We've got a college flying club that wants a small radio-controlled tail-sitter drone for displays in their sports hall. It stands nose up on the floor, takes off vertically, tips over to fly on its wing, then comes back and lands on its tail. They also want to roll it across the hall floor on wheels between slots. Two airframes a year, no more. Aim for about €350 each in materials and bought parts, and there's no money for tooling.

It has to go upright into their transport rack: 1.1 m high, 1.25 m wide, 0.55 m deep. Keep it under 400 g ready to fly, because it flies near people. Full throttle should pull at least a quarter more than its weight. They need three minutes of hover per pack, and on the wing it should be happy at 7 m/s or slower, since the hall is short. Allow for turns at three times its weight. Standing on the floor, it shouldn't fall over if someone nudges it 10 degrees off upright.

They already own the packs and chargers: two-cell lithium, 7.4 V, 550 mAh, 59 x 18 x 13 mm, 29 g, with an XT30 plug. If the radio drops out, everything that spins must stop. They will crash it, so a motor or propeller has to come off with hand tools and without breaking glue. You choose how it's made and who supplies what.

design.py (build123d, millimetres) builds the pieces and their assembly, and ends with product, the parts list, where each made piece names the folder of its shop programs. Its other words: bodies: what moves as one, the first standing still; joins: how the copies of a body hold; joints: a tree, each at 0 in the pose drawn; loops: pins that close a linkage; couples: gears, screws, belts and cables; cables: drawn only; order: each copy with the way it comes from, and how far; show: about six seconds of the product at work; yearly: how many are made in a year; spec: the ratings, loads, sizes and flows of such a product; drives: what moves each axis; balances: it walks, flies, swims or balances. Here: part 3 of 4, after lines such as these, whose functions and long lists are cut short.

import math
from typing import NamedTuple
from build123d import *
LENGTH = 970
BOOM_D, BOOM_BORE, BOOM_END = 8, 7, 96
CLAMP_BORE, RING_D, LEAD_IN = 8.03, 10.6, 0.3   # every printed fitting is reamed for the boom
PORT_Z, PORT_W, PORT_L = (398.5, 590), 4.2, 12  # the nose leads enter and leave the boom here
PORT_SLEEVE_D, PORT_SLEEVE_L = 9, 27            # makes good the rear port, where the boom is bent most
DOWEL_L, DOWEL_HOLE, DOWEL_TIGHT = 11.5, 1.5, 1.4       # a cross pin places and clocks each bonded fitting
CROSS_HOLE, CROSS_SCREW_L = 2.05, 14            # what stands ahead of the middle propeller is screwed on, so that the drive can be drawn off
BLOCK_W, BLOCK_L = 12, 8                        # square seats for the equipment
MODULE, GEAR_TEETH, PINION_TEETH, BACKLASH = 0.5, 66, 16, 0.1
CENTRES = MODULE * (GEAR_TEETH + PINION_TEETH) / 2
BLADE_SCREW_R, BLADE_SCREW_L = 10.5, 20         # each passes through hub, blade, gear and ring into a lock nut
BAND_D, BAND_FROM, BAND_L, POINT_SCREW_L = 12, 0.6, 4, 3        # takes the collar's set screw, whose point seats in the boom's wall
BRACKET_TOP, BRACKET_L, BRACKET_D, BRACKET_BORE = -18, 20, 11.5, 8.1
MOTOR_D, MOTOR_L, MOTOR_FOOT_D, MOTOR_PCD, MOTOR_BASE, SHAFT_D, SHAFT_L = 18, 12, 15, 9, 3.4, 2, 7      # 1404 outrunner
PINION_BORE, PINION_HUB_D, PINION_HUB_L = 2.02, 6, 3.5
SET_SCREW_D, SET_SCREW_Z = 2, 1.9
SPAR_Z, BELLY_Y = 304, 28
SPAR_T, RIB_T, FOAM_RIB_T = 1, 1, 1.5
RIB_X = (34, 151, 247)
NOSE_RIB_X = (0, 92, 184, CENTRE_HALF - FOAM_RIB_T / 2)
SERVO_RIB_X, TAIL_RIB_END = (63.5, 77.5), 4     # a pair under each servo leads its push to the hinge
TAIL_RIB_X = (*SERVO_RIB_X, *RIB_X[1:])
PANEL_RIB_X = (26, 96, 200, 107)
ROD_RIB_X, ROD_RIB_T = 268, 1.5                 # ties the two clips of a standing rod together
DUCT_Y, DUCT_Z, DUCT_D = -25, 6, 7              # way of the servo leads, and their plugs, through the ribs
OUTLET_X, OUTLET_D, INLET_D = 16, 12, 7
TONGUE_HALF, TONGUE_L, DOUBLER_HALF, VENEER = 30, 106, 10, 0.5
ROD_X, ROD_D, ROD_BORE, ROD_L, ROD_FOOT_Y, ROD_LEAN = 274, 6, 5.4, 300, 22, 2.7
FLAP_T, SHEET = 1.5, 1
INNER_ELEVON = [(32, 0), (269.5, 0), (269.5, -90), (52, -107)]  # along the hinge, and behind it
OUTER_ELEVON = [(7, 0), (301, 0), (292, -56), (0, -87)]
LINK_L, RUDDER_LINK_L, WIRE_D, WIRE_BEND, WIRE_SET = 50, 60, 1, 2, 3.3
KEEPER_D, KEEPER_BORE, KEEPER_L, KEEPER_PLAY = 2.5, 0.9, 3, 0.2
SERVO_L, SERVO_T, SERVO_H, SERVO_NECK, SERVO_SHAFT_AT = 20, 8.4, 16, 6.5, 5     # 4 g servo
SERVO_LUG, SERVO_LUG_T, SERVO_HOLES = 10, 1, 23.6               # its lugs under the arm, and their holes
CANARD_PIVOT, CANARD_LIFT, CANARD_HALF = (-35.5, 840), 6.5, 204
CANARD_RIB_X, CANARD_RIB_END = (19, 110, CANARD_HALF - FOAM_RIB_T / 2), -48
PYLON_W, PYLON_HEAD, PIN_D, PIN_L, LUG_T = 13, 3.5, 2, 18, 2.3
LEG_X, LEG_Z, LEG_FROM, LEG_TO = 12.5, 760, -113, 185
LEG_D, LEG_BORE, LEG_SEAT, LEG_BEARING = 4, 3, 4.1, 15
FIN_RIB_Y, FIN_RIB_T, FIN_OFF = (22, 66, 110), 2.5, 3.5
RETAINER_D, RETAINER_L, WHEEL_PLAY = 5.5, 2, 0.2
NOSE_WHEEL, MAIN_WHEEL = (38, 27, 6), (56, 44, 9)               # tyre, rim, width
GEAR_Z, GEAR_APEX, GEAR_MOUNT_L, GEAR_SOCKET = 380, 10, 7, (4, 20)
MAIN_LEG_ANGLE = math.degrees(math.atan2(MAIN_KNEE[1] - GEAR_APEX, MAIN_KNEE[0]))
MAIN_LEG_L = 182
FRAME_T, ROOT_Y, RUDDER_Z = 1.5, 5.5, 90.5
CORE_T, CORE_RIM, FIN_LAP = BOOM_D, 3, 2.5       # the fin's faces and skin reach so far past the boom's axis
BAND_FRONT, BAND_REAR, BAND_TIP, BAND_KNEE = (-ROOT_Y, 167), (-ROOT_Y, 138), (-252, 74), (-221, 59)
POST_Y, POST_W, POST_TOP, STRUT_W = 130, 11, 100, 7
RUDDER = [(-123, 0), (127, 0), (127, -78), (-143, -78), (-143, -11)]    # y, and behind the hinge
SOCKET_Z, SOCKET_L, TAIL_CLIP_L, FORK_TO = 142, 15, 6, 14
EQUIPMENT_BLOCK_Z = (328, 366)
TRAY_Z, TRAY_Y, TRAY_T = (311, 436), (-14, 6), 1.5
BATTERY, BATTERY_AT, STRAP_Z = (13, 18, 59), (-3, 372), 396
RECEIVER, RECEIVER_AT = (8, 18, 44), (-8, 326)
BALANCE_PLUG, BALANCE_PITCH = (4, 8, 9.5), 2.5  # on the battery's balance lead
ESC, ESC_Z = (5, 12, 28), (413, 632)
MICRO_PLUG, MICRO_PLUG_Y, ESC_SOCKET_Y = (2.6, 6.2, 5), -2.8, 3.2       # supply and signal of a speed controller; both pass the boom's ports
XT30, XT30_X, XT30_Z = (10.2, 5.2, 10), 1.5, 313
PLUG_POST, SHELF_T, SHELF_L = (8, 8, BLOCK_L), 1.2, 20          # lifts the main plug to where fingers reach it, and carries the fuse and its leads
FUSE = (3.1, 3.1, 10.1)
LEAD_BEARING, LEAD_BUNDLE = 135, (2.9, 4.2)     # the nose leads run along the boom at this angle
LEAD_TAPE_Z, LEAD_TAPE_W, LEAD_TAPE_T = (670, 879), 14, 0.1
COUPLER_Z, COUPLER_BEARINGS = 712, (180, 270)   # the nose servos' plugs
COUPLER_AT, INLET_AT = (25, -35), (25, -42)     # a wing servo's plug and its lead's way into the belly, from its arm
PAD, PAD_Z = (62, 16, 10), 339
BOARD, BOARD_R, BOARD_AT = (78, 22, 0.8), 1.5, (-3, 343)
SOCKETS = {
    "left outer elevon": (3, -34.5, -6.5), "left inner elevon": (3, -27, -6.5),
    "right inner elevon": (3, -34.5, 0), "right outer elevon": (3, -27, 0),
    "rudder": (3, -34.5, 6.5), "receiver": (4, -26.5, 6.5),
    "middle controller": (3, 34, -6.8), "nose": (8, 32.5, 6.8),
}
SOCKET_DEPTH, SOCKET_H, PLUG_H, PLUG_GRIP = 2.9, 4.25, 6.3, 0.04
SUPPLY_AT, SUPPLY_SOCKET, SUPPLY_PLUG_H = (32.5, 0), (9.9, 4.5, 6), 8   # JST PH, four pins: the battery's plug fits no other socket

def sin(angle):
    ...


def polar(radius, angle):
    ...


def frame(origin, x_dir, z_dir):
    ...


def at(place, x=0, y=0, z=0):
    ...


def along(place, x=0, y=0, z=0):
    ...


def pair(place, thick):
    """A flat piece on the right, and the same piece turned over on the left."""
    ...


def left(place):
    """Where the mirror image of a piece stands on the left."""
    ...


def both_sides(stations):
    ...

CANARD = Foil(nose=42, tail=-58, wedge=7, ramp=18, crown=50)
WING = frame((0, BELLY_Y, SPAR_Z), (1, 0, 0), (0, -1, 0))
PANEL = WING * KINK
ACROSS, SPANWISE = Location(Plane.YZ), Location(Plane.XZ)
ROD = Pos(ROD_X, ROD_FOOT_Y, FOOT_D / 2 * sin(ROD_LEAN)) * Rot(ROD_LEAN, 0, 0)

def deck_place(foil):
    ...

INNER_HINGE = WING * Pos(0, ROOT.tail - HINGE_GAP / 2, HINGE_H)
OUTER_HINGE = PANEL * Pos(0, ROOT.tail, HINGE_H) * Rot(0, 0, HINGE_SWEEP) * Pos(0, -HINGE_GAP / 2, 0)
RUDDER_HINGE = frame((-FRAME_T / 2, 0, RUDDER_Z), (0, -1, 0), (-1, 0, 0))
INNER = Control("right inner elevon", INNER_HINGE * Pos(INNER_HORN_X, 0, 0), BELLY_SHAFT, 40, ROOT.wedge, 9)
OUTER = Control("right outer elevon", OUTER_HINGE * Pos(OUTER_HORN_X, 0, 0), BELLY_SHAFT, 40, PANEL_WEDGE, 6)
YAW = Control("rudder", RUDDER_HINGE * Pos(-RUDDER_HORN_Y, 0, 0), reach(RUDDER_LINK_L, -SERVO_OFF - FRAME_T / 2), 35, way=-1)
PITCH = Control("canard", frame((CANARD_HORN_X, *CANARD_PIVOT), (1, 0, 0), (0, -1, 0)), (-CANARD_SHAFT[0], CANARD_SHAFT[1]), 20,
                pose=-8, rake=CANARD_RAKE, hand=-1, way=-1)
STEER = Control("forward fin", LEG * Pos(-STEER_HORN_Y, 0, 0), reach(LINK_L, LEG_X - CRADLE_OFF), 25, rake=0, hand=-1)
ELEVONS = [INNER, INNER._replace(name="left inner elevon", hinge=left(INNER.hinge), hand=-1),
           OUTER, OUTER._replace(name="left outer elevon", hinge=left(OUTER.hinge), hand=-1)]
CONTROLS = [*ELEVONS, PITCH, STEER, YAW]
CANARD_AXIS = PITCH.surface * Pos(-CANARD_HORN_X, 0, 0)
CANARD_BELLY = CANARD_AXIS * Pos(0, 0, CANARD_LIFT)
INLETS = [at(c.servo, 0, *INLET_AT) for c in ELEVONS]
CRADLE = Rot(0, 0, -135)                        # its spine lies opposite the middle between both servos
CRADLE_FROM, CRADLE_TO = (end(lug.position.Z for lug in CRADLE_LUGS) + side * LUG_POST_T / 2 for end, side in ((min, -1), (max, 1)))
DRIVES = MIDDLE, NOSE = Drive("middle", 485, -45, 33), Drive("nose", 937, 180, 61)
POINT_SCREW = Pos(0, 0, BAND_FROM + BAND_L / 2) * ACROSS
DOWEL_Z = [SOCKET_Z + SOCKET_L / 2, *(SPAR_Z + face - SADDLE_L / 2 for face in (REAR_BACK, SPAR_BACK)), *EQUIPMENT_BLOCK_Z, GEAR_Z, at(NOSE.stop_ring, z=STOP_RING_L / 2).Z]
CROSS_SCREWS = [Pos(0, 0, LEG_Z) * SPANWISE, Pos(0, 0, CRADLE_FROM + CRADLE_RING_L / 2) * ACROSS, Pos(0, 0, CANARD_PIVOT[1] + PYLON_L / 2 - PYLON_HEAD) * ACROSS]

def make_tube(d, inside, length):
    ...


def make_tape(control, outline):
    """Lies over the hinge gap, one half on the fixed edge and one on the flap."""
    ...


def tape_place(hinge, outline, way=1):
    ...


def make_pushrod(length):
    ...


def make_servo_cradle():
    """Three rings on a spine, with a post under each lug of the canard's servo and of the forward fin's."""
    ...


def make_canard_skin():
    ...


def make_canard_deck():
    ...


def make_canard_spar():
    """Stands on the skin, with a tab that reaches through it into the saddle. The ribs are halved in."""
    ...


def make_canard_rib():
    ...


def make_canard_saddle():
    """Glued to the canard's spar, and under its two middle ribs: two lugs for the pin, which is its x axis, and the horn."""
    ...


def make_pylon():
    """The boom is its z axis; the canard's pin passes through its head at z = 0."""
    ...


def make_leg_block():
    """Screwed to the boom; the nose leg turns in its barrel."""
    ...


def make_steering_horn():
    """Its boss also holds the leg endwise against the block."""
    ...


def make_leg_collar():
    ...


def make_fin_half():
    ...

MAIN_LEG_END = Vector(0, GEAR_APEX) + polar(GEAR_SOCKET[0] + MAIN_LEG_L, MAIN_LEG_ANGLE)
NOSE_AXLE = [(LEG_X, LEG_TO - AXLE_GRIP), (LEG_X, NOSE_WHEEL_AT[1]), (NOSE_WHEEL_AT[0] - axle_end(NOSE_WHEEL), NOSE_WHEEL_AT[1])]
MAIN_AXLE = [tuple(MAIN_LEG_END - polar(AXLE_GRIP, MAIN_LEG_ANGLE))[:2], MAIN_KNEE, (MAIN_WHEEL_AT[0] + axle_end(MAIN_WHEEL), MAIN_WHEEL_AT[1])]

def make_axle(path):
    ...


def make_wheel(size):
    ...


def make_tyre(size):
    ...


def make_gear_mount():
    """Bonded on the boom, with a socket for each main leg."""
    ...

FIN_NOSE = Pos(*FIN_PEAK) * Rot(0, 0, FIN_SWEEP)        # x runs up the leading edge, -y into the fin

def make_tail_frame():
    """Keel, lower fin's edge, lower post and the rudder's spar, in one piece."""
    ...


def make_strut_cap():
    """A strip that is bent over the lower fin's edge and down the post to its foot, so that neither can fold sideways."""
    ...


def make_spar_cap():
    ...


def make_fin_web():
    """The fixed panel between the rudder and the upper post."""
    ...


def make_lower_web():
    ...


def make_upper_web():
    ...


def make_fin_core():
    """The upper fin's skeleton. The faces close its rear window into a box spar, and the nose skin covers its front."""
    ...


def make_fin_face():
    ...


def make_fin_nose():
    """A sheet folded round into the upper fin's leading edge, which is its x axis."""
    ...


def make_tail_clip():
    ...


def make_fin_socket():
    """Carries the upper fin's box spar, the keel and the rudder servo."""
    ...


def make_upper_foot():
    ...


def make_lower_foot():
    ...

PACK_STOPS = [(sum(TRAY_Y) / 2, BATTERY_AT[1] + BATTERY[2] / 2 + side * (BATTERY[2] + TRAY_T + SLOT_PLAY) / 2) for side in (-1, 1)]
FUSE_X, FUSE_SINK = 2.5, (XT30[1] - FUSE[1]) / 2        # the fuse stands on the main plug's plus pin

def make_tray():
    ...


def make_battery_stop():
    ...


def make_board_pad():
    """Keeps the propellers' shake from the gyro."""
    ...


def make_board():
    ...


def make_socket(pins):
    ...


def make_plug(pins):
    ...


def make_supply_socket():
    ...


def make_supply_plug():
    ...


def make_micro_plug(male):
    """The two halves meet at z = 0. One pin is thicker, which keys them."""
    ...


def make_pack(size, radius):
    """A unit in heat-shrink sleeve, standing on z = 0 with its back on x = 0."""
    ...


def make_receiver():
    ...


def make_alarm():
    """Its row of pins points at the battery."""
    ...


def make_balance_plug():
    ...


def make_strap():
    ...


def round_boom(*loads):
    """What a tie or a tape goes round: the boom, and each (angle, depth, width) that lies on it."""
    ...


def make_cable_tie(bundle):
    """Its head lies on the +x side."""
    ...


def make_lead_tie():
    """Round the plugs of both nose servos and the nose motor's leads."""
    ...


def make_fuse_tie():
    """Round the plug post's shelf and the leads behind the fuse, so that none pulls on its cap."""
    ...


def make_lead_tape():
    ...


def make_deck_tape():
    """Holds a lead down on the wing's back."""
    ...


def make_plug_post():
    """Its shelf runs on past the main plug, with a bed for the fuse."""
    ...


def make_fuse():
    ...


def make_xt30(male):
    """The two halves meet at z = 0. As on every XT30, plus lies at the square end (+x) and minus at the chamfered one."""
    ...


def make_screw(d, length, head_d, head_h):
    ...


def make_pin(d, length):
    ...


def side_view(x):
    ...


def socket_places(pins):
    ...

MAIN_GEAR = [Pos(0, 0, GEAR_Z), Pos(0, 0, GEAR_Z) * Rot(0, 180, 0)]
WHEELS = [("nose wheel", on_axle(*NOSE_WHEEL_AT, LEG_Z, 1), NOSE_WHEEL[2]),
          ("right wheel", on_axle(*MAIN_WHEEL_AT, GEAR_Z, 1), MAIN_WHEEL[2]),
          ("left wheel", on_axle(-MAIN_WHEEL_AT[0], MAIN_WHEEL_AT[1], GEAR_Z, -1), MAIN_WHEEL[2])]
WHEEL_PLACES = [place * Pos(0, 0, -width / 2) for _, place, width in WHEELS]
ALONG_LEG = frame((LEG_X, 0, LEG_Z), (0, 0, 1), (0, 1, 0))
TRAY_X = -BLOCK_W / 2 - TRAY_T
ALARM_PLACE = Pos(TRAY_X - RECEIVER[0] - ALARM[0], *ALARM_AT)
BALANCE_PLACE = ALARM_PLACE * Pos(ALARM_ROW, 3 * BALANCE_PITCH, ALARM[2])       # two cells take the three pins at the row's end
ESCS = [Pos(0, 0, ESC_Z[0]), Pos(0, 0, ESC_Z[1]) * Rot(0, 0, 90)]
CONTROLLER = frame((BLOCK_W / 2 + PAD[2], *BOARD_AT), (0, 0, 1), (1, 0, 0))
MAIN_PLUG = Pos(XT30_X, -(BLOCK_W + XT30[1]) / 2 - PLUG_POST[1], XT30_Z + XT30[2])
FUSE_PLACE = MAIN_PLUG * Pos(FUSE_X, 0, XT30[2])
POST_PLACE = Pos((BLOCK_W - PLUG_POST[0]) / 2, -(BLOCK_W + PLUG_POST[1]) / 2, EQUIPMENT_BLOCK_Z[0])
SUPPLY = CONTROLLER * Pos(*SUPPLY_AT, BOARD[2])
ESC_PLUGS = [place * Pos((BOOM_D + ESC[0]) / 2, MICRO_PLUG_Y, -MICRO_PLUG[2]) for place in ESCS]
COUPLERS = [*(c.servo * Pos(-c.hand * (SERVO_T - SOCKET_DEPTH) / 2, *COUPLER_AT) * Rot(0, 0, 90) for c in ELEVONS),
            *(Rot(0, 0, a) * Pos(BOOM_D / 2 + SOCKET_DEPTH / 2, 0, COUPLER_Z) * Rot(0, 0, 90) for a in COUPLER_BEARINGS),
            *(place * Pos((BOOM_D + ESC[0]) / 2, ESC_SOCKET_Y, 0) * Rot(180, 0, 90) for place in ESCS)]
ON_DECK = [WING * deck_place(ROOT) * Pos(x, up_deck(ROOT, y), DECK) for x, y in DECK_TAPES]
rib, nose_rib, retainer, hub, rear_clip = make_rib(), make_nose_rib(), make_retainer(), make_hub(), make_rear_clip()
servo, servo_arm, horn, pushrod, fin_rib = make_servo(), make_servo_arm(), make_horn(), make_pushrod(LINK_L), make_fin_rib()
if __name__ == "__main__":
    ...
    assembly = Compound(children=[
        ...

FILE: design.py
        *[tape_place(INNER_HINGE, INNER_ELEVON, way) * make_tape(INNER, INNER_ELEVON) for way in (1, -1)],  # Inner hinge tape
        *[tape_place(hinge, OUTER_ELEVON, way) * make_tape(OUTER, OUTER_ELEVON) for hinge, way in ((OUTER_HINGE, 1), (left(OUTER_HINGE), -1))],  # Outer hinge tape
        tape_place(RUDDER_HINGE, RUDDER, -1) * make_tape(YAW, RUDDER),  # Rudder hinge tape-1
        *[c.surface * horn for c in (*ELEVONS, YAW)],  # Horn
        *[c.servo * servo for c in CONTROLS],  # Servo
        *[c.arm * servo_arm for c in CONTROLS],  # Servo arm
        CRADLE * make_servo_cradle(),  # Servo cradle-1
        *[lug * Pos(0, 0, SERVO_LUG_T) * make_screw(1.5, 5, 2.8, 1.2) for c in (PITCH, STEER) for lug in c.lugs],  # Servo screw
        *[c.link * pushrod for c in CONTROLS[:-1]],  # Pushrod
        YAW.link * make_pushrod(RUDDER_LINK_L),  # Rudder pushrod-1
        *[place * make_tube(KEEPER_D, KEEPER_BORE, KEEPER_L) for c in CONTROLS for place in c.keepers],  # Keeper
        # canard
        Pos(0, 0, CANARD_PIVOT[1]) * make_pylon(),  # Pylon-1
        CANARD_AXIS * Pos(-PIN_L / 2, 0, 0) * ACROSS * make_pin(PIN_D, PIN_L),  # Canard pin-1
        CANARD_AXIS * make_canard_saddle(),  # Canard saddle-1
        CANARD_BELLY * make_canard_skin(),  # Canard skin-1
        CANARD_BELLY * deck_place(CANARD) * make_canard_deck(),  # Canard deck-1
        CANARD_BELLY * Pos(0, SPAR_T / 2, 0) * SPANWISE * make_canard_spar(),  # Canard spar-1
        *[CANARD_BELLY * Pos(x - FOAM_RIB_T / 2, 0, 0) * ACROSS * make_canard_rib() for x in both_sides(CANARD_RIB_X)],  # Canard rib
        # nose leg, forward fin and wheels
        Pos(0, 0, LEG_Z) * make_leg_block(),  # Leg block-1
        ALONG_LEG * Pos(0, 0, LEG_FROM) * make_tube(LEG_D, LEG_BORE, LEG_TO - LEG_FROM),  # Nose leg-1
        frame(STEER.hinge.position, STEER.crank, (0, 1, 0)) * make_steering_horn(),  # Steering horn-1
        ALONG_LEG * Pos(0, 0, -LEG_BEARING / 2 - 0.1) * Rot(180, 0, 0) * make_leg_collar(),  # Leg collar-1
        *[ALONG_LEG * Pos(0, 0, y - FIN_RIB_T / 2) * fin_rib for y in both_sides(FIN_RIB_Y)],  # Fin rib
        *[Pos(LEG_X - FIN_OFF - FLAP_T / 2, 0, LEG_Z) * Rot(0, 0, a) * side_view(-FLAP_T / 2) * make_fin_half() for a in (180, 0)],  # Forward fin half
        Pos(0, 0, LEG_Z) * make_axle(NOSE_AXLE),  # Nose axle-1
        Pos(0, 0, GEAR_Z) * make_gear_mount(),  # Gear mount-1
        *[place * frame(MAIN_LEG_END, (0, 0, 1), polar(-1, MAIN_LEG_ANGLE)) * make_tube(LEG_D, LEG_BORE, MAIN_LEG_L) for place in MAIN_GEAR],  # Main leg
        *[place * make_axle(MAIN_AXLE) for place in MAIN_GEAR],  # Main axle
        WHEEL_PLACES[0] * make_wheel(NOSE_WHEEL),  # Nose wheel-1
        WHEEL_PLACES[0] * make_tyre(NOSE_WHEEL),  # Nose tyre-1
        *[place * make_wheel(MAIN_WHEEL) for place in WHEEL_PLACES[1:]],  # Main wheel
        *[place * make_tyre(MAIN_WHEEL) for place in WHEEL_PLACES[1:]],  # Main tyre
        *[place * Rot(a, 0, 0) * Pos(0, 0, width / 2 + WHEEL_PLAY) * retainer for _, place, width in WHEELS for a in (0, 180)],  # Retainer
        # tail
        Pos(0, 0, SOCKET_Z) * make_fin_socket(),  # Fin socket-1
        Pos(0, 0, BOOM_END) * make_tail_clip(),  # Tail clip-1
        side_view(-FRAME_T / 2) * make_tail_frame(),  # Tail frame-1
        side_view(0) * make_strut_cap(),  # Strut cap-1
        *[place * make_spar_cap() for place in pair(frame((FRAME_T / 2, 0, BOOM_END), (0, 1, 0), (0, 0, -1)), RIB_T)],  # Spar cap
        side_view(-SHEET / 2) * make_lower_web(),  # Lower web-1
        side_view(-SHEET / 2) * make_upper_web(),  # Upper web-1
        side_view(-SHEET / 2) * make_fin_web(),  # Fin web-1
        side_view(-CORE_T / 2) * make_fin_core(),  # Fin core-1
        *[side_view(x) * make_fin_face() for x in (CORE_T / 2, -CORE_T / 2 - VENEER)],  # Fin face
        side_view(0) * FIN_NOSE * make_fin_nose(),  # Fin nose-1
        Pos(0, (BAND_TIP[0] + BAND_KNEE[0]) / 2, 0) * make_upper_foot(),  # Upper foot-1
        Pos(0, POST_Y + POST_W / 2, 0) * make_lower_foot(),  # Lower foot-1
        # equipment
        side_view(TRAY_X) * make_tray(),  # Tray-1
        *[Pos(TRAY_X, y, z - TRAY_T / 2) * make_battery_stop() for y, z in PACK_STOPS],  # Battery stop
        Pos(TRAY_X - BATTERY[0], *BATTERY_AT) * make_pack(BATTERY, 2),  # Battery-1
        Pos(-(BLOCK_W + TRAY_T + BATTERY[0]) / 2, sum(TRAY_Y) / 2, STRAP_Z) * make_strap(),  # Battery strap-1
        Pos(TRAY_X - RECEIVER[0], *RECEIVER_AT) * make_receiver(),  # Receiver-1
        ALARM_PLACE * make_alarm(),  # Voltage alarm-1
        BALANCE_PLACE * make_balance_plug(),  # Balance plug-1
        *[place * Pos(BOOM_D / 2, 0, 0) * make_pack(ESC, 1.2) for place in ESCS],  # Speed controller
        *[place * make_micro_plug(True) for place in ESC_PLUGS],  # Controller plug
        *[place * make_micro_plug(False) for place in ESC_PLUGS],  # Controller socket
        *[place * Pos(0, 0, 20) * make_cable_tie(round_boom((0, *ESC[:2]))) for place in ESCS],  # Cable tie
        Pos(0, 0, COUPLER_Z + 0.8) * Rot(0, 0, COUPLER_BEARINGS[0]) * make_lead_tie(),  # Lead tie-1
        *[Pos(0, 0, z) * make_lead_tape() for z in LEAD_TAPE_Z],  # Lead tape
        *[place * make_deck_tape() for place in ON_DECK],  # Deck tape
        POST_PLACE * make_plug_post(),  # Plug post-1
        POST_PLACE * Pos(0, -PLUG_POST[1] / 2, SHELF_L) * Rot(0, 0, -90) * make_fuse_tie(),  # Fuse tie-1
        FUSE_PLACE * make_fuse(),  # Fuse-1
        MAIN_PLUG * make_xt30(True),  # Harness plug-1
        MAIN_PLUG * make_xt30(False),  # Battery plug-1
        frame((BLOCK_W / 2, 0, PAD_Z), (0, 0, 1), (1, 0, 0)) * make_board_pad(),  # Board pad-1
        CONTROLLER * make_board(),  # Flight controller-1
        *[place * make_socket(3) for place in socket_places(3)],  # Three-pin socket
        *[place * make_socket(4) for place in socket_places(4)],  # Four-pin socket
        *[place * make_socket(8) for place in socket_places(8)],  # Eight-pin socket
        *[place * make_socket(3) for place in COUPLERS],  # Lead socket
        SUPPLY * make_supply_socket(),  # Supply socket-1
        *[place * make_plug(3) for place in socket_places(3)],  # Three-pin plug
        *[place * make_plug(4) for place in socket_places(4)],  # Four-pin plug
        *[place * make_plug(8) for place in socket_places(8)],  # Eight-pin plug
        *[place * make_plug(3) for place in COUPLERS],  # Lead plug
        SUPPLY * make_supply_plug(),  # Supply plug-1
    ])


# ================================================================ wiring
def lead(d, finish, *corners):
    """A cable on the airframe, straight from corner to corner and round at each."""
    points = [Vector(corner) for corner in corners]
    runs = [b - a for a, b in zip(points, points[1:])]
    room = [run.length * (0.9 if k in (0, len(runs) - 1) else 0.48) for k, run in enumerate(runs)]
    through = [(points[0], runs[0])]
    for k, corner in enumerate(points[1:-1]):
        back = min(9, room[k], room[k + 1])
        through += [(corner - runs[k].normalized() * back, runs[k]), (corner + runs[k + 1].normalized() * back, runs[k + 1])]
    through.append((points[-1], runs[-1]))
    return {"d": d, "finish": finish + " rubber", "through": [["frame", list(point), list(way.normalized())] for point, way in through]}


def strand(colours, *corners):
    """Thin cores that run side by side round one middle line."""
    points = [Vector(corner) for corner in corners]
    ways = [(b - a).normalized() for a, b in zip(points, points[1:])]
    cores = []
    for k, colour in enumerate(colours):
        aside = Plane(points[0], z_dir=ways[0]).x_dir.rotate(Axis((0, 0, 0), ways[0]), 360 * k / len(colours)) * (SIGNAL_D / 2 / sin(180 / len(colours)))
        path = [points[0] + aside]
        for corner, arriving, leaving in zip(points[1:], ways, [*ways[1:], ways[-1]]):
            aside -= arriving * (aside.dot(arriving + leaving) / arriving.dot(arriving + leaving))
            path.append(corner + aside)
            aside -= leaving * aside.dot(leaving)
        cores.append(lead(SIGNAL_D, colour, *path))
    return cores


def from_plug(name, rise, aside=0):
    _, x, y = SOCKETS[name]
    return [at(CONTROLLER, x + aside, y, BOARD[2] + PLUG_H + h) for h in (0, rise)]


def into_servo(control, far, run):
    end = SERVO_L - SERVO_SHAFT_AT if far else -SERVO_SHAFT_AT
    return [at(control.servo, 0, end + (r if far else -r), -SERVO_NECK - SERVO_H + 3) for r in (run, 0)]


def into_socket(k, run):
    return [at(COUPLERS[k], z=-r) for r in (run, 0)]


def into_plug(k, run):
    return [at(COUPLERS[k], z=PLUG_H + r) for r in (run, 0)]


def elevon_leads(k):
    """The extension from the flight controller through the wing, and the servo's own short lead."""
    control, side, outer = ELEVONS[k], ELEVONS[k].hand, k > 1
    plug = from_plug(control.name, 7 if outer == (side > 0) else 5.5 + 4 * (side < 0 and not outer))
    y, x = DUCT_Y + (1 if outer else -1), OUTLET_X + 2 * side
    panel = WING if not outer else PANEL if side > 0 else left(PANEL)
    duct = [at(WING, side * (ROD_RIB_X + 3), y, DUCT_Z), at(panel, side * (PANEL_RIB_X[0] + 16), y, DUCT_Z)] if outer else [at(WING, side * (RIB_X[0] + 3), y, DUCT_Z)]
    turn = at(control.servo, 0, COUPLER_AT[0], -SERVO_NECK - SERVO_H + 3)
    return [*strand(SERVO_CORES, *plug, (plug[1].X, plug[1].Y, SPAR_Z - 14), at(WING, x, y, 26), at(WING, x, y, DUCT_Z), *duct,
                    INLETS[k] + along(panel, z=SERVO_T / 2 + DUCT_Z), *into_socket(k, COUPLER_AT[1] - INLET_AT[1] + 1)),
            *strand(SERVO_CORES, *reversed(into_plug(k, 3)), turn, into_servo(control, True, 0)[1])]

def through_boom(x, y, rise):
    """In at the rear port, up the bore at (x, y), and out at the front port."""
    low, high = PORT_Z
    return [(x, -8, low - 6 + rise), (x, y, low + 1 + rise / 2), (x, y, high - 1 - rise / 2), (x, 7, high + 6 - rise)]


def to_nose(x):
    return [*from_plug("nose", 6, 2.4 * x), (24, -14, 383 + 1.5 * x), (x, -12, 387 + x), *through_boom(x, -1.2, 0 if x else 1)]


def along_boom(radius, aside, *heights):
    return [at(Rot(0, 0, LEAD_BEARING), radius, aside, z) for z in heights]


def into_controller(k, s, run):
    return [at(ESC_PLUGS[k], 0, -1.4 * s, -MICRO_PLUG[2] - r) for r in (run, 0)]


def pole(s):
    """Where the leads start: the plus leads behind the fuse, the minus leads on the plug."""
    return at(FUSE_PLACE, z=FUSE[2]) if s > 0 else at(MAIN_PLUG, -FUSE_X, 0, XT30[2])


def from_pole(s, x, y):
    start = pole(s) + (x, y, 0)
    return [start, (start.X, start.Y, pole(1).Z + 16)]


def under_tape(k, *ends):
    return [at(ON_DECK[k], 0, y, 0.8) for y in ends]


PLUG_Y = MAIN_PLUG.position.Y
POLES = ((1, "red"), (-1, "black"))
BATTERY_LEAD_D, POWER_D, PHASE_D, SUPPLY_D, SIGNAL_D = 2.3, 1.5, 1.2, 1, 0.6    # 18, 22, 24, 26 and 30 AWG
PHASES = (-1.3, 0, 1.3)
SERVO_CORES, SIGNAL_CORES = ("black", "red", "brown"), ("black", "white")       # ground, 5 V, pulse; ground, pulse
PHASE_Z = BRACKET_TOP + MOTOR_BASE / 2

# Rails
#   7.4 V, 7.3 A in hover, 14 A at most: 2S 550 mAh 80C battery, XT30 plug (the main switch), 20 A fuse, 22 AWG pairs to both 12 A speed controllers,
#     and two 26 AWG pairs to the flight controller, whose socket takes 2 A a pin and has a 4 A fuse behind it.
#   5 V, 5 A: the flight controller's step-down converter, for seven servos (0.25 A each under load, 0.6 A at a start or stall: 4.2 A) and the receiver.
#   3.3 V, 25 mA: its linear regulator, for the microcontroller and the gyro; it is fed from the battery, so the servos can't pull it down.
# Loads
#   Middle motor, 2.8 A in hover, 3.7 A at full throttle: three leads from the middle speed controller, whose signal comes from the socket "middle controller".
#   Nose motor, 4.5 A in hover, 6.4 A at full throttle: three leads from the nose speed controller, whose supply and signal pass the middle propeller inside the boom.
#     Each motor comes off with its speed controller, which has a plug for its supply and one for its signal.
#   Canard and forward fin servos: three cores each from the socket "nose", through the boom, to a plug behind the forward fin.
#   Elevon servos: a socket each, through the wing's ribs, to a plug beside the servo. Rudder servo: its own lead, along the boom.
#   Receiver: serial link and 5 V from the socket "receiver". Loss of its signal, or the pilot's arming switch, stops both motors.
# The pack has no protection board: the speed controllers cut off at 6 V, and the flight controller reads its voltage. The alarm on its balance lead sounds before the cut-off
# The leads lie loose in the boom, and their nose plugs go back in at the front port. The ports' edges are eased, and the fuse and all soldered ends are sleeved
CABLES = [
    *[lead(BATTERY_LEAD_D, colour, (TRAY_X - 6 + 2 * s, BATTERY_AT[0] - BATTERY[1] / 2, 378), (TRAY_X - 6 + 2 * s, -24, 378), (FUSE_X * s - 8, -26, 345), (FUSE_X * s - 8, -30, XT30_Z - 9),
           (XT30_X + FUSE_X * s, PLUG_Y, XT30_Z - 9), (XT30_X + FUSE_X * s, PLUG_Y, XT30_Z)) for s, colour in POLES],
    *[lead(POWER_D, colour, *from_pole(s, -0.1 - 0.5 * s, 0.7), (0.8 * s, -8.5, 372), *through_boom(0.8 * s, 1, 0), *into_controller(1, s, 12)) for s, colour in POLES],
    *[lead(POWER_D, colour, *from_pole(s, 0.7, -0.7), (5 + s, -12, 374), (8, -8 - s, 388), *into_controller(0, s, 7)) for s, colour in POLES],
    *[lead(SUPPLY_D, colour, *from_pole(s, 1, 1.1 - 1.1 * pin), (14, -19, 367 + 2 * s + pin), (33, -16, 372 + 2 * s + pin),
           *(at(SUPPLY, -s * (1 + 2 * pin), 0, SUPPLY_PLUG_H + h) for h in (8, 0))) for s, colour in POLES for pin in (0, 1)],
    # the battery's balance lead, to the voltage alarm
    *[lead(SUPPLY_D, colour, at(BALANCE_PLACE, 0, y, BATTERY_AT[1] - BALANCE_PLACE.position.Z), at(BALANCE_PLACE, 0, y, BALANCE_PLUG[2]))
      for y, colour in ((-BALANCE_PITCH, "red"), (0, "white"), (BALANCE_PITCH, "black"))],
    *strand(SIGNAL_CORES, *from_plug("middle controller", 6), (27, 3.5, 388), *into_plug(6, 10)),
    *[lead(PHASE_D, "black", (7.5, p, ESC_Z[0] + ESC[2]), (7.5, p, 446), (27, -2 + p, 457), (30, -5 + p, MIDDLE.z + PHASE_Z),
           at(MIDDLE.motor * Rot(0, 0, 80 + 8 * p), MOTOR_FOOT_D / 2, 0, MOTOR_BASE / 2)) for p in PHASES],
    *[lead(PHASE_D, "black", (-3 - p, 6.5, ESC_Z[1] + ESC[2]), (-3 - p, 6.5, 663), *along_boom(6.1, p, 668, 892, 895), (-p - CENTRES, 16, 908), (-p - CENTRES, 16, NOSE.z + PHASE_Z),
           (-p - CENTRES, MOTOR_FOOT_D / 2, NOSE.z + PHASE_Z)) for p in PHASES],
    *strand(SIGNAL_CORES, *to_nose(1.3), *into_plug(7, 12)),
    *strand(SERVO_CORES, *to_nose(0), (-7, 4.5, 606), (-7, 1, 618), (-7, 1, 660), *along_boom(4.8, -0.8, 668, 690), *into_socket(4, 10)),
    *strand(SERVO_CORES, *to_nose(-1.3), (-6.5, 4, 602), (-7, -0.6, 614), (-7, -0.6, 660), *along_boom(4.8, 0.8, 668, 687), (-6.5, -1, 694), (-4, -5.5, 700), *into_socket(5, 7)),
    *strand(SERVO_CORES, *reversed(into_plug(4, 8)), (-6, -4, 745), (-6, -4, 766), (-2.5, -7, 771), (7, -7, 775), (10, -6.8, 782), (10.5, -10, 800), (10.5, -10, 809), *into_servo(PITCH, False, 7)),
    *strand(SERVO_CORES, *reversed(into_plug(5, 8)), (-4.6, -5.8, 745), (-4.6, -5.8, 765), (-1.5, -6.5, 768), (6, -5.5, 771), *into_servo(STEER, False, 26)),
    *[core for k in range(4) for core in elevon_leads(k)],
    *strand(SERVO_CORES, *from_plug("rudder", 5.5), (29, -4, 270), (26, 10, 245), (16, 13, 232), *under_tape(0, 10, -11), (13, 16, 196), *into_servo(YAW, False, 14)),
    *strand(("black", "red", "white", "red"), *from_plug("receiver", 8), (30, -12, 286), (10, -12, 270), (-8, -11, 280), (TRAY_X - 4, RECEIVER_AT[0], 300), (TRAY_X - 4, RECEIVER_AT[0], RECEIVER_AT[1] - 11)),
    # the receiver's two aerials, whose tips are taped to the wing
    lead(0.7, "grey", (TRAY_X - 6, -16, RECEIVER_AT[1]), (TRAY_X - 7, -16, 280), (-36, -14, 273), (-24, 6, 240), *under_tape(1, 12, -5)),
    lead(0.7, "grey", (TRAY_X - 6, 0, RECEIVER_AT[1]), (TRAY_X - 7, 0, 290), *under_tape(2, 14, -5)),
]


# ================================================================ product
def copies(piece, *numbers):
    return [f"{piece}-{n}" for n in numbers]


def made(folder, material, finish, **more):
    return {"folder": folder, "material": material, "finish": finish, **more}


def bought(name, finish, material, grams, **more):
    return {"bought": name, "finish": finish, "material": material, "grams": round(grams, 2), **more}


def carbon(d, inside, length, work=""):
    section = f"tube {d} x {inside:.1f}" if inside else f"rod {d}"
    return bought(f"carbon fibre {section}, {length:g} long{work}", "black plastic", "carbon fibre", 1.55e-3 * math.pi / 4 * (d ** 2 - inside ** 2) * length)


def glued(first, *others):
    return [[first, other, "glue"] for other in others]


def put(names, way, travel):
    return {"put": [names] if isinstance(names, str) else names, "from": list(way), "travel": travel}


def put_by(names, *moves):
    return {"put": [names] if isinstance(names, str) else names, "path": [list(move) for move in moves]}


def hinge(name, on, moves, point, axis, **more):
    return {"name": name, "type": "hinge", "on": on, "moves": moves, "at": list(point), "axis": list(axis), **more}


def over_nose(name, z):
    """A ring comes down the boom from its nose."""
    return put(name, FORE, round(LENGTH - z + 30, -1))


def cross_screw(n):
    way = along(CROSS_SCREWS[n - 1], z=1)
    return [put(f"Cross screw-{n}", way, CROSS_SCREW_L + 2), put(f"Cross nut-{n}", -way, 6)]


def plug_in(k):
    return put(f"Lead plug-{k + 1}", along(COUPLERS[k], z=1), 4)


FORE, AFT, BACK, BELLY, RIGHT, LEFT = map(Vector, ((0, 0, 1), (0, 0, -1), (0, -1, 0), (0, 1, 0), (1, 0, 0), (-1, 0, 0)))
WHITE, BLUE, WOOD = "#f1eeee plastic", "#b4c8ec plastic", "spruce"
RED, BLACK, LIME, TEAL = "#d23a30 plastic", "black plastic", "#a6c832 plastic", "#2fa384 plastic"
SERVO, BEARING = "micro servo 4 g, 5 V, 0.08 N m, 0.1 s per 60 deg", "flanged ball bearing MF128ZZ 8 x 12 x 3.5"
MOTORS = {"Middle": "brushless outrunner motor 1404, 3000 rpm/V, 7.4 V 34 W", "Nose": "brushless outrunner motor 1404, 4600 rpm/V, 7.4 V 52 W"}
TAPE = bought("polyester hinge tape 8 x 0.04 mm", WHITE, "PET", 0.12, flexible=True)
GREEN_TAPE = bought("cloth tape 0.1 mm", TEAL, "fabric", 0.04, flexible=True)
TIE = bought("cable tie 2.5 x 100", "#cfe3d2 plastic", "PA6", 0.15, flexible=True)
PIN_WORDS = {3: "Three", 4: "Four", 8: "Eight"}
SOCKET_COPIES = [*((f"{word}-pin socket-{k + 1}", f"{word}-pin plug-{k + 1}") for pins, word in PIN_WORDS.items() for k in range(len(socket_places(pins)))), ("Supply socket-1", "Supply plug-1")]
PINION_THREAD = {"male": False, "d": SET_SCREW_D, "pitch": 0.4, "from": [PINION_HUB_D / 2, 0, SET_SCREW_Z], "to": [PINION_BORE / 2, 0, SET_SCREW_Z]}
COLLAR_THREAD = {"male": False, "d": SET_SCREW_D, "pitch": 0.4, "from": list(at(POINT_SCREW, z=BAND_D / 2)), "to": list(at(POINT_SCREW, z=CLAMP_BORE / 2))}
POINT_THREAD = {"male": True, "d": SET_SCREW_D, "pitch": 0.4, "from": [0, 0, 0], "to": [0, 0, 0.75 - POINT_SCREW_L]}
MOTOR_THREADS = [{"male": False, "d": 2, "pitch": 0.4, "from": [p.X, p.Y, 0], "to": [p.X, p.Y, MOTOR_BASE]} for p in (polar(MOTOR_PCD / 2, a) for a in (0, 90, 180, 270))]

# For each of CONTROLS: its flap, its horn, its pushrod, its hinge tape, and what its servo is glued to.
FLAPS = ["Inner elevon-1", "Inner elevon-2", "Outer elevon-1", "Outer elevon-2", None, None, "Rudder-1"]
HORNS = [*copies("Horn", 1, 2, 3, 4), "Canard saddle-1", "Steering horn-1", "Horn-5"]
LINKS = [*copies("Pushrod", *range(1, 7)), "Rudder pushrod-1"]
FLAP_SPARS = [*copies("Inner elevon spar", 1, 2), *copies("Outer elevon spar", 1, 2), None, None, "Rudder spar-1"]
TAPES = [*copies("Inner hinge tape", 1, 2), *copies("Outer hinge tape", 1, 2), None, None, "Rudder hinge tape-1"]
TAPED_TO = ["Centre deck-1", "Centre deck-1", "Panel deck-1", "Panel deck-2", None, None, "Tail frame-1"]
SERVO_SEATS = ["Centre skin-1", "Centre skin-1", "Right panel skin-1", "Left panel skin-1", None, None, "Fin socket-1"]
RIBS, NOSE_RIBS, SERVO_RIBS, TAIL_RIBS, CANARD_RIBS, FIN_RIBS = (copies(piece, *range(1, len(both_sides(stations)) + 1)) for piece, stations in (
    ("Rib", RIB_X), ("Nose rib", NOSE_RIB_X), ("Servo rib", SERVO_RIB_X), ("Tail rib", TAIL_RIB_X), ("Canard rib", CANARD_RIB_X), ("Fin rib", FIN_RIB_Y)))
PINNED = ["Fin socket-1", "Rear saddle-1", "Front saddle-1", "Mount block-1", "Mount block-2", "Gear mount-1"]      # in the order of DOWEL_Z

bodies = {"frame": []}
joints, loops, couples, drives, joins = [], [], [], [], []
drive_steps, control_steps, clip_steps, panel_steps, rod_steps, wheel_steps = [], [], [], [], [], []

for n, d in enumerate(DRIVES, 1):
    side, two = d.name.capitalize(), (2 * n - 1, 2 * n)
    propeller, rotor_body, motor = f"{d.name} propeller", f"{d.name} rotor", [f"{side} motor stator-1", f"{side} motor rotor-1"]
    inner, outer = copies("Bearing inner ring", *two), copies("Bearing outer ring", *two)
    bodies[propeller] = [f"{side} hub-1", f"Gear-{n}", f"{side} gear ring-1", *copies(f"{side} blade", 1, 2), *copies("Blade screw", *two), *copies("Blade nut", *two), *outer]
    bodies[rotor_body] = [motor[1], f"Pinion-{n}", f"Set screw-{n}"]
    joints += [hinge(propeller, "frame", propeller, d.hub.position, FORE), hinge(rotor_body, "frame", rotor_body, d.motor.position, FORE)]
    couples.append({"follows": rotor_body, "drive": propeller, "ratio": -GEAR_TEETH / PINION_TEETH, "between": [f"Pinion-{n}", f"Gear-{n}"]})
    # Through 66:16 at 92%, the middle motor gives its rated and peak torque at 4.6 and 6.9 A, the nose motor at 7 and 10.6 A.
    # The windings suit the blades. At full throttle and 7.2 V the middle propeller takes 0.042 N m at 4400 rpm and pulls 2.2 N in the other's wash;
    # the nose one takes 0.047 N m at 6800 rpm and pulls 3.3 N. With their torques cancelled they pull 5.2 N (4.7 N at 6.8 V), against a weight of 3.45 N.
    drives.append({"joint": propeller, "by": motor, "rated": 0.052, "peak": 0.08, "speed": 6 * (4400, 6800)[n - 1]})
    # Nothing in a drive is glued: its collar's screw frees it. Motor screws and set screws have thread locker
    joins += [[f"Motor bracket-{n}", "Boom-1", "clamp"], *([ring, f"{side} hub-1", "press"] for ring in outer)]
    drive_steps.append([
        over_nose(f"{side} stop ring-1", d.stop_ring.position.Z), *([put(f"Cross pin-{len(DOWEL_Z)}", RIGHT, 14)] if d is NOSE else []),
        {"group": f"{d.name} motor unit", "steps": [
            {"put": [f"Motor bracket-{n}"]},
            put(f"Motor plate-{n}", FORE, 10),
            put(f"Plate screw-{n}", FORE, 10),
            put(motor, FORE, 20),
            put(copies("Motor screw", *two), AFT, 25),
            put(f"Pinion-{n}", FORE, 10),
            put(f"Set screw-{n}", along(d.pinion, x=1), 6),
            put(f"Clamp screw-{n}", along(d.bracket, y=1), 15),
            put(f"Clamp nut-{n}", along(d.bracket, y=-1), 10)]},
        over_nose(f"@{d.name} motor unit", d.stop_ring.position.Z),
        over_nose(f"Spacer-{n}", d.z),
        {"group": propeller, "steps": [
            {"put": [f"{side} hub-1"]},
            put([inner[0], outer[0]], AFT, 8),
            put([inner[1], outer[1]], FORE, 8),
            put(f"Gear-{n}", AFT, 12),
            put(f"{side} gear ring-1", AFT, 10),
            *(put(f"{side} blade-{k}", along(place, x=1), 10) for k, place in enumerate(d.blades, 1)),
            put(copies("Blade screw", *two), FORE, 25),
            put(copies("Blade nut", *two), AFT, 8)]},
        over_nose(f"@{propeller}", d.z),
        over_nose(f"Collar-{n}", d.z),
        put(f"Collar screw-{n}", along(d.collar, x=1), 6)])

for k, c in enumerate(CONTROLS):
    n, arm_body, link_body = k + 1, f"{c.name} servo", f"{c.name} pushrod"
    keepers = copies("Keeper", 2 * n - 1, 2 * n)
    bodies.update({c.name: [name for name in (FLAPS[k], FLAP_SPARS[k], HORNS[k]) if name], arm_body: [f"Servo arm-{n}"], link_body: [LINKS[k], *keepers]})
    joints += [hinge(c.name, "frame", c.name, c.hinge.position, c.axis, range=[-c.throw - c.pose, c.throw - c.pose], **({"flexes": TAPES[k]} if TAPES[k] else {})),
               hinge(link_body, c.name, link_body, c.link.position, c.axis),
               hinge(arm_body, "frame", arm_body, c.servo.position, c.axis)]
    loops.append({"between": [link_body, arm_body], "at": list(c.servo.position + c.crank), "axis": list(c.axis)})
    drives.append({"joint": c.name, "by": [f"Servo-{n}", f"Servo arm-{n}"], "rated": 0.05, "peak": 0.08, "speed": 600})
    joins += [*(glued(f"Servo-{n}", SERVO_SEATS[k]) if SERVO_SEATS[k] else []), *([keeper, LINKS[k], "press"] for keeper in keepers)]
    outward = along(c.hinge, z=1)
    steps = []
    if FLAPS[k]:
        joins += [*glued(FLAPS[k], FLAP_SPARS[k], HORNS[k], TAPES[k]), *glued(TAPES[k], TAPED_TO[k])]
        joins += glued(HORNS[k], FLAP_SPARS[k]) if c in ELEVONS else []      # the rudder's spar lies on the face opposite its horn
        steps = [put(TAPES[k], outward, 40), put(FLAPS[k], -outward, 60), put(FLAP_SPARS[k], along(c.surface, z=-1 if c in ELEVONS else 1), 10),
                 put(HORNS[k], along(c.surface, z=-1), 20)]
    steps.append(put([f"Servo-{n}", f"Servo arm-{n}"], BACK if c is PITCH else -outward, 30))
    if c in ELEVONS:
        joins += glued(f"Lead socket-{n}", SERVO_SEATS[k])
        steps += [put(f"Lead socket-{n}", -outward, 10), plug_in(k)]
    elif c is not YAW:
        steps.append(put(copies("Servo screw", *((1, 2) if c is PITCH else (3, 4))), along(c.servo, z=1), 7))
    control_steps.append([*steps, put(LINKS[k], along(c.link, y=1), 7), put(keepers, along(c.link, y=-1), 4.5)])

bodies["canard"] += ["Canard pin-1", "Canard skin-1", "Canard deck-1", "Canard spar-1", *CANARD_RIBS]
bodies["forward fin"] += ["Nose leg-1", "Leg collar-1", "Nose axle-1", "Retainer-1", "Retainer-2", *FIN_RIBS, *copies("Forward fin half", 1, 2)]

for n, (side, place) in enumerate((("Right", PANEL), ("Left", left(PANEL))), 1):
    skin, deck, spar, bow = f"{side} panel skin-1", f"Panel deck-{n}", f"Panel spar-{n}", f"{side} tip bow-1"
    ribs, clips, paddle_clips = [f"{which} panel rib-{n}" for which in ("Inner", "Middle", "Outer", "Servo")], [f"{side} front clip-1", f"Rear clip-{n}"], copies("Paddle clip", 2 * n - 1, 2 * n)
    outboard = along(place, x=1 if n == 1 else -1)
    joins += [*glued(skin, spar, bow, *ribs, *clips), *glued(deck, skin, spar, bow, *ribs), *glued(spar, clips[0], *ribs),
              *glued("Main spar-1", clips[0]), *glued("Rear spar-1", clips[1]), *glued(f"Rod rib-{n}", "Centre skin-1", "Centre deck-1", *clips),
              *glued(f"Standing rod-{n}", f"Rod foot-{n}", *clips, *paddle_clips), *glued(f"Paddle-{n}", *paddle_clips)]
    clip_steps += [{"group": f"{side.lower()} clips", "steps": [{"put": [f"Rod rib-{n}"]}, put(clips[0], FORE, 6), put(clips[1], AFT, 6)]}, put(f"@{side.lower()} clips", BACK, 35)]
    panel_steps += [
        {"group": f"{side.lower()} panel", "steps": [
            {"put": [skin]}, put(ribs, AFT, 180), put(spar, along(place, z=1), 25), put(deck, along(place, z=1), 25), put(bow, outboard, 60)]},
        put(f"@{side.lower()} panel", outboard, 40)]
    down = along(ROD, z=-1)
    rod_steps += [put(f"Standing rod-{n}", down, 310), put(paddle_clips[1], down, 90), put(paddle_clips[0], down, 50), put(f"Paddle-{n}", BELLY, 20), put(f"Rod foot-{n}", down, 20)]

for k, (name, place, _) in enumerate(WHEELS):
    wheel, tyre, axle = (("Nose wheel-1", "Nose tyre-1", "Nose axle-1") if k == 0 else (f"Main wheel-{k}", f"Main tyre-{k}", f"Main axle-{k}"))
    way = LEFT if k == 0 else along(place, z=1)
    retainers = copies("Retainer", 2 * k + 1, 2 * k + 2)[::1 if k == 0 else -1]
    bodies[name] = [wheel, tyre]
    joints.append(hinge(name, "forward fin" if k == 0 else "frame", name, place.position, RIGHT))
    joins += [*glued(wheel, tyre), *glued(axle, *retainers)]
    wheel_steps += [put(retainers[0], way, 20), {"group": name, "steps": [{"put": [wheel]}, put(tyre, way, 15)]}, put(f"@{name}", way, 20), put(retainers[1], way, 8)]

joins += [
    *glued("Centre skin-1", "Main spar-1", "Rear spar-1", *RIBS, *NOSE_RIBS, *SERVO_RIBS, *TAIL_RIBS), *glued("Main spar-1", "Front saddle-1", *RIBS, *NOSE_RIBS, *SERVO_RIBS),
    *glued("Rear spar-1", "Rear saddle-1", *RIBS, *TAIL_RIBS),
    *glued("Centre deck-1", "Centre skin-1", "Main spar-1", "Rear spar-1", "Tongue doubler-1", "Cap strip-1", "Cap strip-2", "Tail frame-1", *RIBS, *SERVO_RIBS, *TAIL_RIBS),
    *glued("Boom-1", *PINNED, "Tail clip-1", "Port sleeve-1", "Middle stop ring-1"), *([f"Cross pin-{n}", fitting, "glue"] for n, fitting in enumerate(PINNED, 1)),
    [f"Cross pin-{len(DOWEL_Z)}", "Nose stop ring-1", "press"],
    *glued("Canard saddle-1", "Canard skin-1", "Canard spar-1", "Canard pin-1"), *glued("Canard skin-1", "Canard spar-1", *CANARD_RIBS), *glued("Canard spar-1", *CANARD_RIBS),
    *glued("Canard deck-1", "Canard skin-1", "Canard spar-1", *CANARD_RIBS),
    *glued("Nose leg-1", "Steering horn-1", "Leg collar-1", "Nose axle-1", *FIN_RIBS), *glued("Forward fin half-1", *FIN_RIBS[:3]), *glued("Forward fin half-2", *FIN_RIBS[3:]),
    *glued("Main leg-1", "Gear mount-1", "Main axle-1"), *glued("Main leg-2", "Gear mount-1", "Main axle-2"),
    *glued("Tail frame-1", "Fin socket-1", "Tail clip-1", "Strut cap-1", "Spar cap-1", "Spar cap-2", "Lower web-1", "Upper web-1", "Lower foot-1"), *glued("Fin socket-1", "Fin face-1", "Fin face-2"),
    *glued("Fin core-1", "Fin face-1", "Fin face-2", "Fin nose-1", "Upper web-1", "Fin web-1", "Upper foot-1"),
    # Receiver, alarm, board and pad sit on double-sided tape and peel off
    *glued("Receiver-1", "Voltage alarm-1"),
    *glued("Tray-1", "Mount block-1", "Mount block-2", "Gear mount-1", "Receiver-1", "Battery stop-1", "Battery stop-2"), *glued("Board pad-1", "Mount block-1", "Mount block-2", "Flight controller-1"),
    *glued("Plug post-1", "Mount block-1", "Harness plug-1", "Fuse-1"), ["Fuse-1", "Harness plug-1", "solder"], ["Fuse tie-1", "Plug post-1", "tie"],
    *(["Lead tie-1", held, "tie"] for held in ("Boom-1", "Lead socket-5", "Lead socket-6")), *glued("Boom-1", *copies("Lead tape", 1, 2)),
    *glued("Centre deck-1", *copies("Deck tape", 1, 2, 3)),
    ["Battery strap-1", "Battery-1", "tie"], ["Battery strap-1", "Tray-1", "tie"],
    *([f"Cable tie-{n}", held, "tie"] for n in (1, 2) for held in ("Boom-1", f"Speed controller-{n}")),
    *([f"Speed controller-{n}", end, "solder"] for n in (1, 2) for end in (f"Controller plug-{n}", f"Lead socket-{n + 6}")),
    *([socket, "Flight controller-1", "solder"] for socket, _ in SOCKET_COPIES),
    # Plugs hold by the friction of their contacts, and pull out by hand
    ["Battery plug-1", "Harness plug-1", "press"], ["Balance plug-1", "Voltage alarm-1", "press"], *([plug, socket, "press"] for socket, plug in SOCKET_COPIES),
    *([f"Controller plug-{n}", f"Controller socket-{n}", "press"] for n in (1, 2)), *([f"Lead plug-{k + 1}", f"Lead socket-{k + 1}", "press"] for k in range(len(COUPLERS))),
]

# The extension leads are laid in the wing before it is closed. Those for the nose are drawn in at the rear port once blocks, gear mount and sleeve have passed it.
# Servos and speed controllers are plugged to them later
order = [
    # centre section
    {"put": ["Centre skin-1"]}, put(NOSE_RIBS, AFT, 180), put("Main spar-1", BACK, 25), put_by(RIBS, AFT * 3, BACK * 25), put_by("Rear spar-1", AFT * 3, BACK * 20),
    put([*SERVO_RIBS, *TAIL_RIBS], BACK, 25), *clip_steps, put("Centre deck-1", BACK, 35),
    put(["Cap strip-1", "Cap strip-2", "Tongue doubler-1", *copies("Deck tape", 1, 2, 3)], BACK, 20), put(["Front saddle-1", "Rear saddle-1"], BACK, 35),
    *panel_steps,
    *(step for steps in control_steps[:4] for step in steps),
    # boom and tail
    put("Boom-1", FORE, 300), *(over_nose(f"Mount block-{n}", z) for n, z in enumerate(EQUIPMENT_BLOCK_Z, 1)), over_nose("Gear mount-1", GEAR_Z), over_nose("Port sleeve-1", PORT_Z[0]),
    put("Fin socket-1", AFT, 90), put("Tail clip-1", AFT, 25), put(copies("Cross pin", *range(1, len(PINNED) + 1)), RIGHT, 14),
    {"group": "lower fin", "steps": [{"put": ["Tail frame-1"]}, put("Lower web-1", RIGHT, 10), put("Lower foot-1", AFT, 15)]},
    put("@lower fin", AFT, 130), put("Strut cap-1", BELLY, 15), put("Spar cap-1", RIGHT, 10), put("Spar cap-2", LEFT, 10), put("Upper web-1", RIGHT, 15),
    {"group": "upper fin", "steps": [{"put": ["Fin core-1"]}, put("Fin face-1", RIGHT, 10), put("Fin face-2", LEFT, 10),
                                     put("Fin nose-1", along(side_view(0) * FIN_NOSE, y=1), 60), put("Upper foot-1", AFT, 15)]},
    put("@upper fin", BACK, 150), put("Fin web-1", RIGHT, 15),
    *control_steps[6], *rod_steps,
    # equipment
    put("Tray-1", LEFT, 20), put(copies("Battery stop", 1, 2), LEFT, 10), put("Receiver-1", LEFT, 20), put("Voltage alarm-1", LEFT, 20), put("Board pad-1", RIGHT, 20), put("Plug post-1", BACK, 20),
    {"group": "harness", "steps": [{"put": ["Harness plug-1"]}, put("Fuse-1", FORE, 10)]}, put("@harness", BACK, 20), {"put": ["Fuse tie-1"], "in_place": "tied"},
    {"group": "flight controller", "steps": [{"put": ["Flight controller-1"]}, put([socket for socket, _ in SOCKET_COPIES], RIGHT, 10)]},
    put("@flight controller", RIGHT, 20), put([plug for _, plug in SOCKET_COPIES], RIGHT, 10),
    # all that follows comes over the boom's nose, and comes off that way again
    *drive_steps[0], over_nose("Leg block-1", LEG_Z), *cross_screw(1), over_nose("Servo cradle-1", CRADLE_FROM), *cross_screw(2),
    over_nose("Pylon-1", CANARD_PIVOT[1]), *cross_screw(3), *drive_steps[1],
    *(step for n, place in enumerate(ESCS, 1) for step in (
        {"group": f"speed controller {n}", "steps": [{"put": [f"Speed controller-{n}"]}, put([f"Controller plug-{n}", f"Lead socket-{n + 6}"], AFT, 6)]},
        put(f"@speed controller {n}", along(place, x=1), 20), put(f"Controller socket-{n}", AFT, 6), plug_in(n + 5))),
    put("Lead socket-5", LEFT, 10), put("Lead socket-6", BACK, 10), {"put": [*copies("Cable tie", 1, 2), "Lead tie-1"], "in_place": "tied"}, plug_in(4), plug_in(5),
    {"put": copies("Lead tape", 1, 2), "in_place": "wound"},
    # nose servos, nose leg and wheels
    *control_steps[4][:2], *control_steps[5][:2],
    put("Nose leg-1", BELLY, 140), put("Steering horn-1", BELLY, 190), put("Leg collar-1", BACK, 120),
    *(put(name, BACK, 110) for name in FIN_RIBS[2::-1]), *(put(name, BELLY, 180) for name in FIN_RIBS[3:]),
    put(copies("Forward fin half", 1, 2), LEFT, 30), put("Nose axle-1", BELLY, 25), *control_steps[5][2:],
    *(put(f"Main {piece}-{n}", along(place, *polar(1, MAIN_LEG_ANGLE)), 25) for n, place in enumerate(MAIN_GEAR, 1) for piece in ("leg", "axle")),
    *wheel_steps,
    # canard
    {"group": "canard", "steps": [
        {"put": ["Canard skin-1"]}, put(CANARD_RIBS, along(CANARD_BELLY, y=-1), 110), put("Canard spar-1", along(CANARD_BELLY, z=1), 20),
        put("Canard deck-1", along(CANARD_BELLY, z=1), 15), put("Canard saddle-1", along(CANARD_BELLY, z=-1), 20)]},
    put("@canard", BACK, 140), put("Canard pin-1", RIGHT, 25), *control_steps[4][2:],
    # the battery goes in last
    put("Battery-1", LEFT, 30), {"put": ["Battery strap-1"], "in_place": "wound"}, put_by("Battery plug-1", AFT * 6, BACK * 25),
    put_by("Balance plug-1", FORE * 8, LEFT * 25),
]


def flying(seconds, turns, **surfaces):
    move = {"middle propeller": -360 * turns, "nose propeller": 360 * turns}
    for c in CONTROLS:
        move[c.name] = c.throw * surfaces.get(c.name.split()[0], 0) - c.pose
    return {"move": move, "seconds": seconds, "steady": True}


product = {
    "name": "Canard tail-sitter with geared coaxial propellers",
    "yearly": 2,
    "balances": True,
    "pieces": {
        "Boom": carbon(BOOM_D, BOOM_BORE, LENGTH - BOOM_END, ", roll-wrapped and ground, drilled and slotted"),
        "Port sleeve": carbon(PORT_SLEEVE_D, CLAMP_BORE, PORT_SLEEVE_L, ", roll-wrapped, slotted"),
        "Cross pin": carbon(DOWEL_HOLE, 0, DOWEL_L),
        "Cross screw": {"bought": f"ISO4762 M2x{CROSS_SCREW_L}"},
        "Cross nut": {"bought": "ISO10511 M2"},
        "Mount block": made("mount_block", "ABS", BLACK),
        "Middle stop ring": made("stop_ring", "ABS", RED),
        "Nose stop ring": made("stop_ring", "ABS", BLACK),
        "Motor bracket": made("motor_bracket", "ABS", BLACK),
        "Clamp screw": {"bought": "ISO4762 M2x8"},
        "Clamp nut": {"bought": "ISO10511 M2"},
        "Motor plate": made("motor_plate", "aluminium 6061-T6", "#1c1c1e anodised aluminium"),
        "Plate screw": {"bought": "TAPPING 2.2x6.5"},
        **{f"{side} motor stator": bought(motor, "#3a3034 paint", "aluminium", 5.3, threads=MOTOR_THREADS) for side, motor in MOTORS.items()},
        **{f"{side} motor rotor": bought(motor, "#c98a96 paint", "steel", 4.2) for side, motor in MOTORS.items()},
        "Motor screw": {"bought": "ISO4762 M2x4"},
        "Pinion": bought("pinion, module 0.5, 16 teeth, bore 2, hard-anodised aluminium", "#5a5650 anodised aluminium", "aluminium", 0.65, threads=[PINION_THREAD]),
        "Set screw": {"bought": "ISO4026 M2x2"},
        "Spacer": made("spacer", "ABS", BLACK),
        "Bearing inner ring": bought(BEARING, "steel", "steel", 0.4),
        "Bearing outer ring": bought(BEARING, "steel", "steel", 0.6),
        "Middle hub": made("hub", "ABS", RED),
        "Nose hub": made("hub", "ABS", "#3c3434 plastic"),
        "Gear": made("gear", "acetal (POM)", "#f4f0e4 plastic"),
        "Middle gear ring": made("gear_ring", "ABS", RED),
        "Nose gear ring": made("gear_ring", "ABS", BLACK),
        "Middle blade": made("middle_blade", "resin", "#ecece0 plastic"),
        "Nose blade": made("nose_blade", "resin", "#9a9a92 plastic"),
        "Blade screw": {"bought": f"ISO4762 M2x{BLADE_SCREW_L}"},
        "Blade nut": {"bought": "ISO10511 M2"},
        "Collar": made("collar", "aluminium 6061-T6", "#3fae94 anodised aluminium", threads=[COLLAR_THREAD]),
        "Collar screw": bought("set screw with cone point, ISO 4027 M2 x 3", "blackened steel", "steel", 0.05, threads=[POINT_THREAD]),
        "Centre skin": made("centre_skin", "foam", WHITE),
        "Centre deck": made("centre_deck", "foam", WHITE),
        "Tongue doubler": made("tongue_doubler", "spruce", WOOD),
        "Cap strip": made("cap_strip", "spruce", WOOD),
        "Main spar": made("main_spar", "spruce", WOOD),
        "Rear spar": made("rear_spar", "spruce", WOOD),
        "Rib": made("rib", "spruce", WOOD),
        "Nose rib": made("nose_rib", "foam", WHITE),
        "Servo rib": made("servo_rib", "foam", WHITE),
        "Tail rib": made("tail_rib", "foam", WHITE),
        "Rod rib": made("rod_rib", "plywood", WOOD),
        "Front saddle": made("front_saddle", "ABS", RED),
        "Rear saddle": made("rear_saddle", "ABS", RED),
        "Right panel skin": made("right_panel_skin", "foam", WHITE),
        "Left panel skin": made("left_panel_skin", "foam", WHITE),
        "Panel deck": made("panel_deck", "foam", WHITE),
        "Panel spar": made("panel_spar", "spruce", WOOD),
        "Inner panel rib": made("inner_panel_rib", "foam", WHITE),
        "Middle panel rib": made("middle_panel_rib", "foam", WHITE),
        "Outer panel rib": made("outer_panel_rib", "foam", WHITE),
        "Servo panel rib": made("servo_panel_rib", "foam", WHITE),
        "Right tip bow": made("right_tip_bow", "foam", WHITE),
        "Left tip bow": made("left_tip_bow", "foam", WHITE),
        "Right front clip": made("right_front_clip", "ABS", RED),
        "Left front clip": made("left_front_clip", "ABS", RED),
        "Rear clip": made("rear_clip", "ABS", RED),
        "Standing rod": carbon(ROD_D, ROD_BORE, ROD_L),
        "Rod foot": made("rod_foot", "foam", WHITE),
        "Paddle clip": made("paddle_clip", "ABS", WHITE),
        "Paddle": made("paddle", "foam", WHITE),
        "Inner elevon": made("inner_elevon", "foam", WHITE),
        "Outer elevon": made("outer_elevon", "foam", WHITE),
        "Rudder": made("rudder", "foam", WHITE),
        "Inner elevon spar": made("inner_elevon_spar", "spruce", WOOD),
        "Outer elevon spar": made("outer_elevon_spar", "spruce", WOOD),
        "Rudder spar": made("rudder_spar", "spruce", WOOD),
        "Inner hinge tape": TAPE,
        "Outer hinge tape": TAPE,
        "Rudder hinge tape": TAPE,
        "Horn": made("horn", "ABS", WHITE),
        "Servo": bought(SERVO, BLACK, "PC", 3.7),
        "Servo arm": bought(SERVO, WHITE, "PA6", 0.3),
        "Servo cradle": made("servo_cradle", "ABS", BLACK),
        "Servo screw": {"bought": "TAPPING 1.5x5"},
        "Pushrod": made("pushrod", "stainless spring steel 301", "stainless steel"),
        "Rudder pushrod": made("rudder_pushrod", "stainless spring steel 301", "stainless steel"),
        "Keeper": bought("silicone sleeve 0.9 x 2.5, 3 long", "#f1eeee rubber", "silicone", 0.02),
        "Pylon": made("pylon", "ABS", BLACK),
        "Canard pin": {"bought": f"ISO2338 {PIN_D}x{PIN_L}"},
        "Canard saddle": made("canard_saddle", "ABS", BLACK),
        "Canard skin": made("canard_skin", "foam", BLUE),
        "Canard deck": made("canard_deck", "foam", BLUE),
        "Canard spar": made("canard_spar", "spruce", WOOD),
        "Canard rib": made("canard_rib", "foam", BLUE),
        "Leg block": made("leg_block", "ABS", "grey plastic"),
        "Nose leg": carbon(LEG_D, LEG_BORE, LEG_TO - LEG_FROM),
        "Steering horn": made("steering_horn", "ABS", BLACK),
        "Leg collar": made("leg_collar", "ABS", BLACK),
        "Fin rib": made("fin_rib", "ABS", BLACK),
        "Forward fin half": made("forward_fin_half", "foam", WHITE),
        "Nose axle": made("nose_axle", "aluminium 5052-H32", "aluminium"),
        "Gear mount": made("gear_mount", "ABS", BLACK),
        "Main leg": carbon(LEG_D, LEG_BORE, MAIN_LEG_L),
        "Main axle": made("main_axle", "aluminium 5052-H32", "aluminium"),
        "Nose wheel": made("nose_wheel", "ABS", LIME),
        "Nose tyre": bought("EVA foam tyre 38 x 27 x 6", "black rubber", "foam", 0.4),
        "Main wheel": made("main_wheel", "ABS", LIME),
        "Main tyre": bought("EVA foam tyre 56 x 44 x 9", "black rubber", "foam", 1),
        "Retainer": made("retainer", "ABS", LIME),
        "Fin socket": made("fin_socket", "ABS", BLACK),
        "Tail clip": made("tail_clip", "ABS", BLACK),
        "Tail frame": made("tail_frame", "plywood", WOOD),
        "Strut cap": made("strut_cap", "spruce", WOOD),
        "Spar cap": made("spar_cap", "spruce", WOOD),
        "Fin web": made("fin_web", "foam", WHITE),
        "Lower web": made("lower_web", "foam", WHITE),
        "Upper web": made("upper_web", "foam", WHITE),
        "Fin core": made("fin_core", "foam", WHITE),
        "Fin face": made("fin_face", "spruce", WOOD),
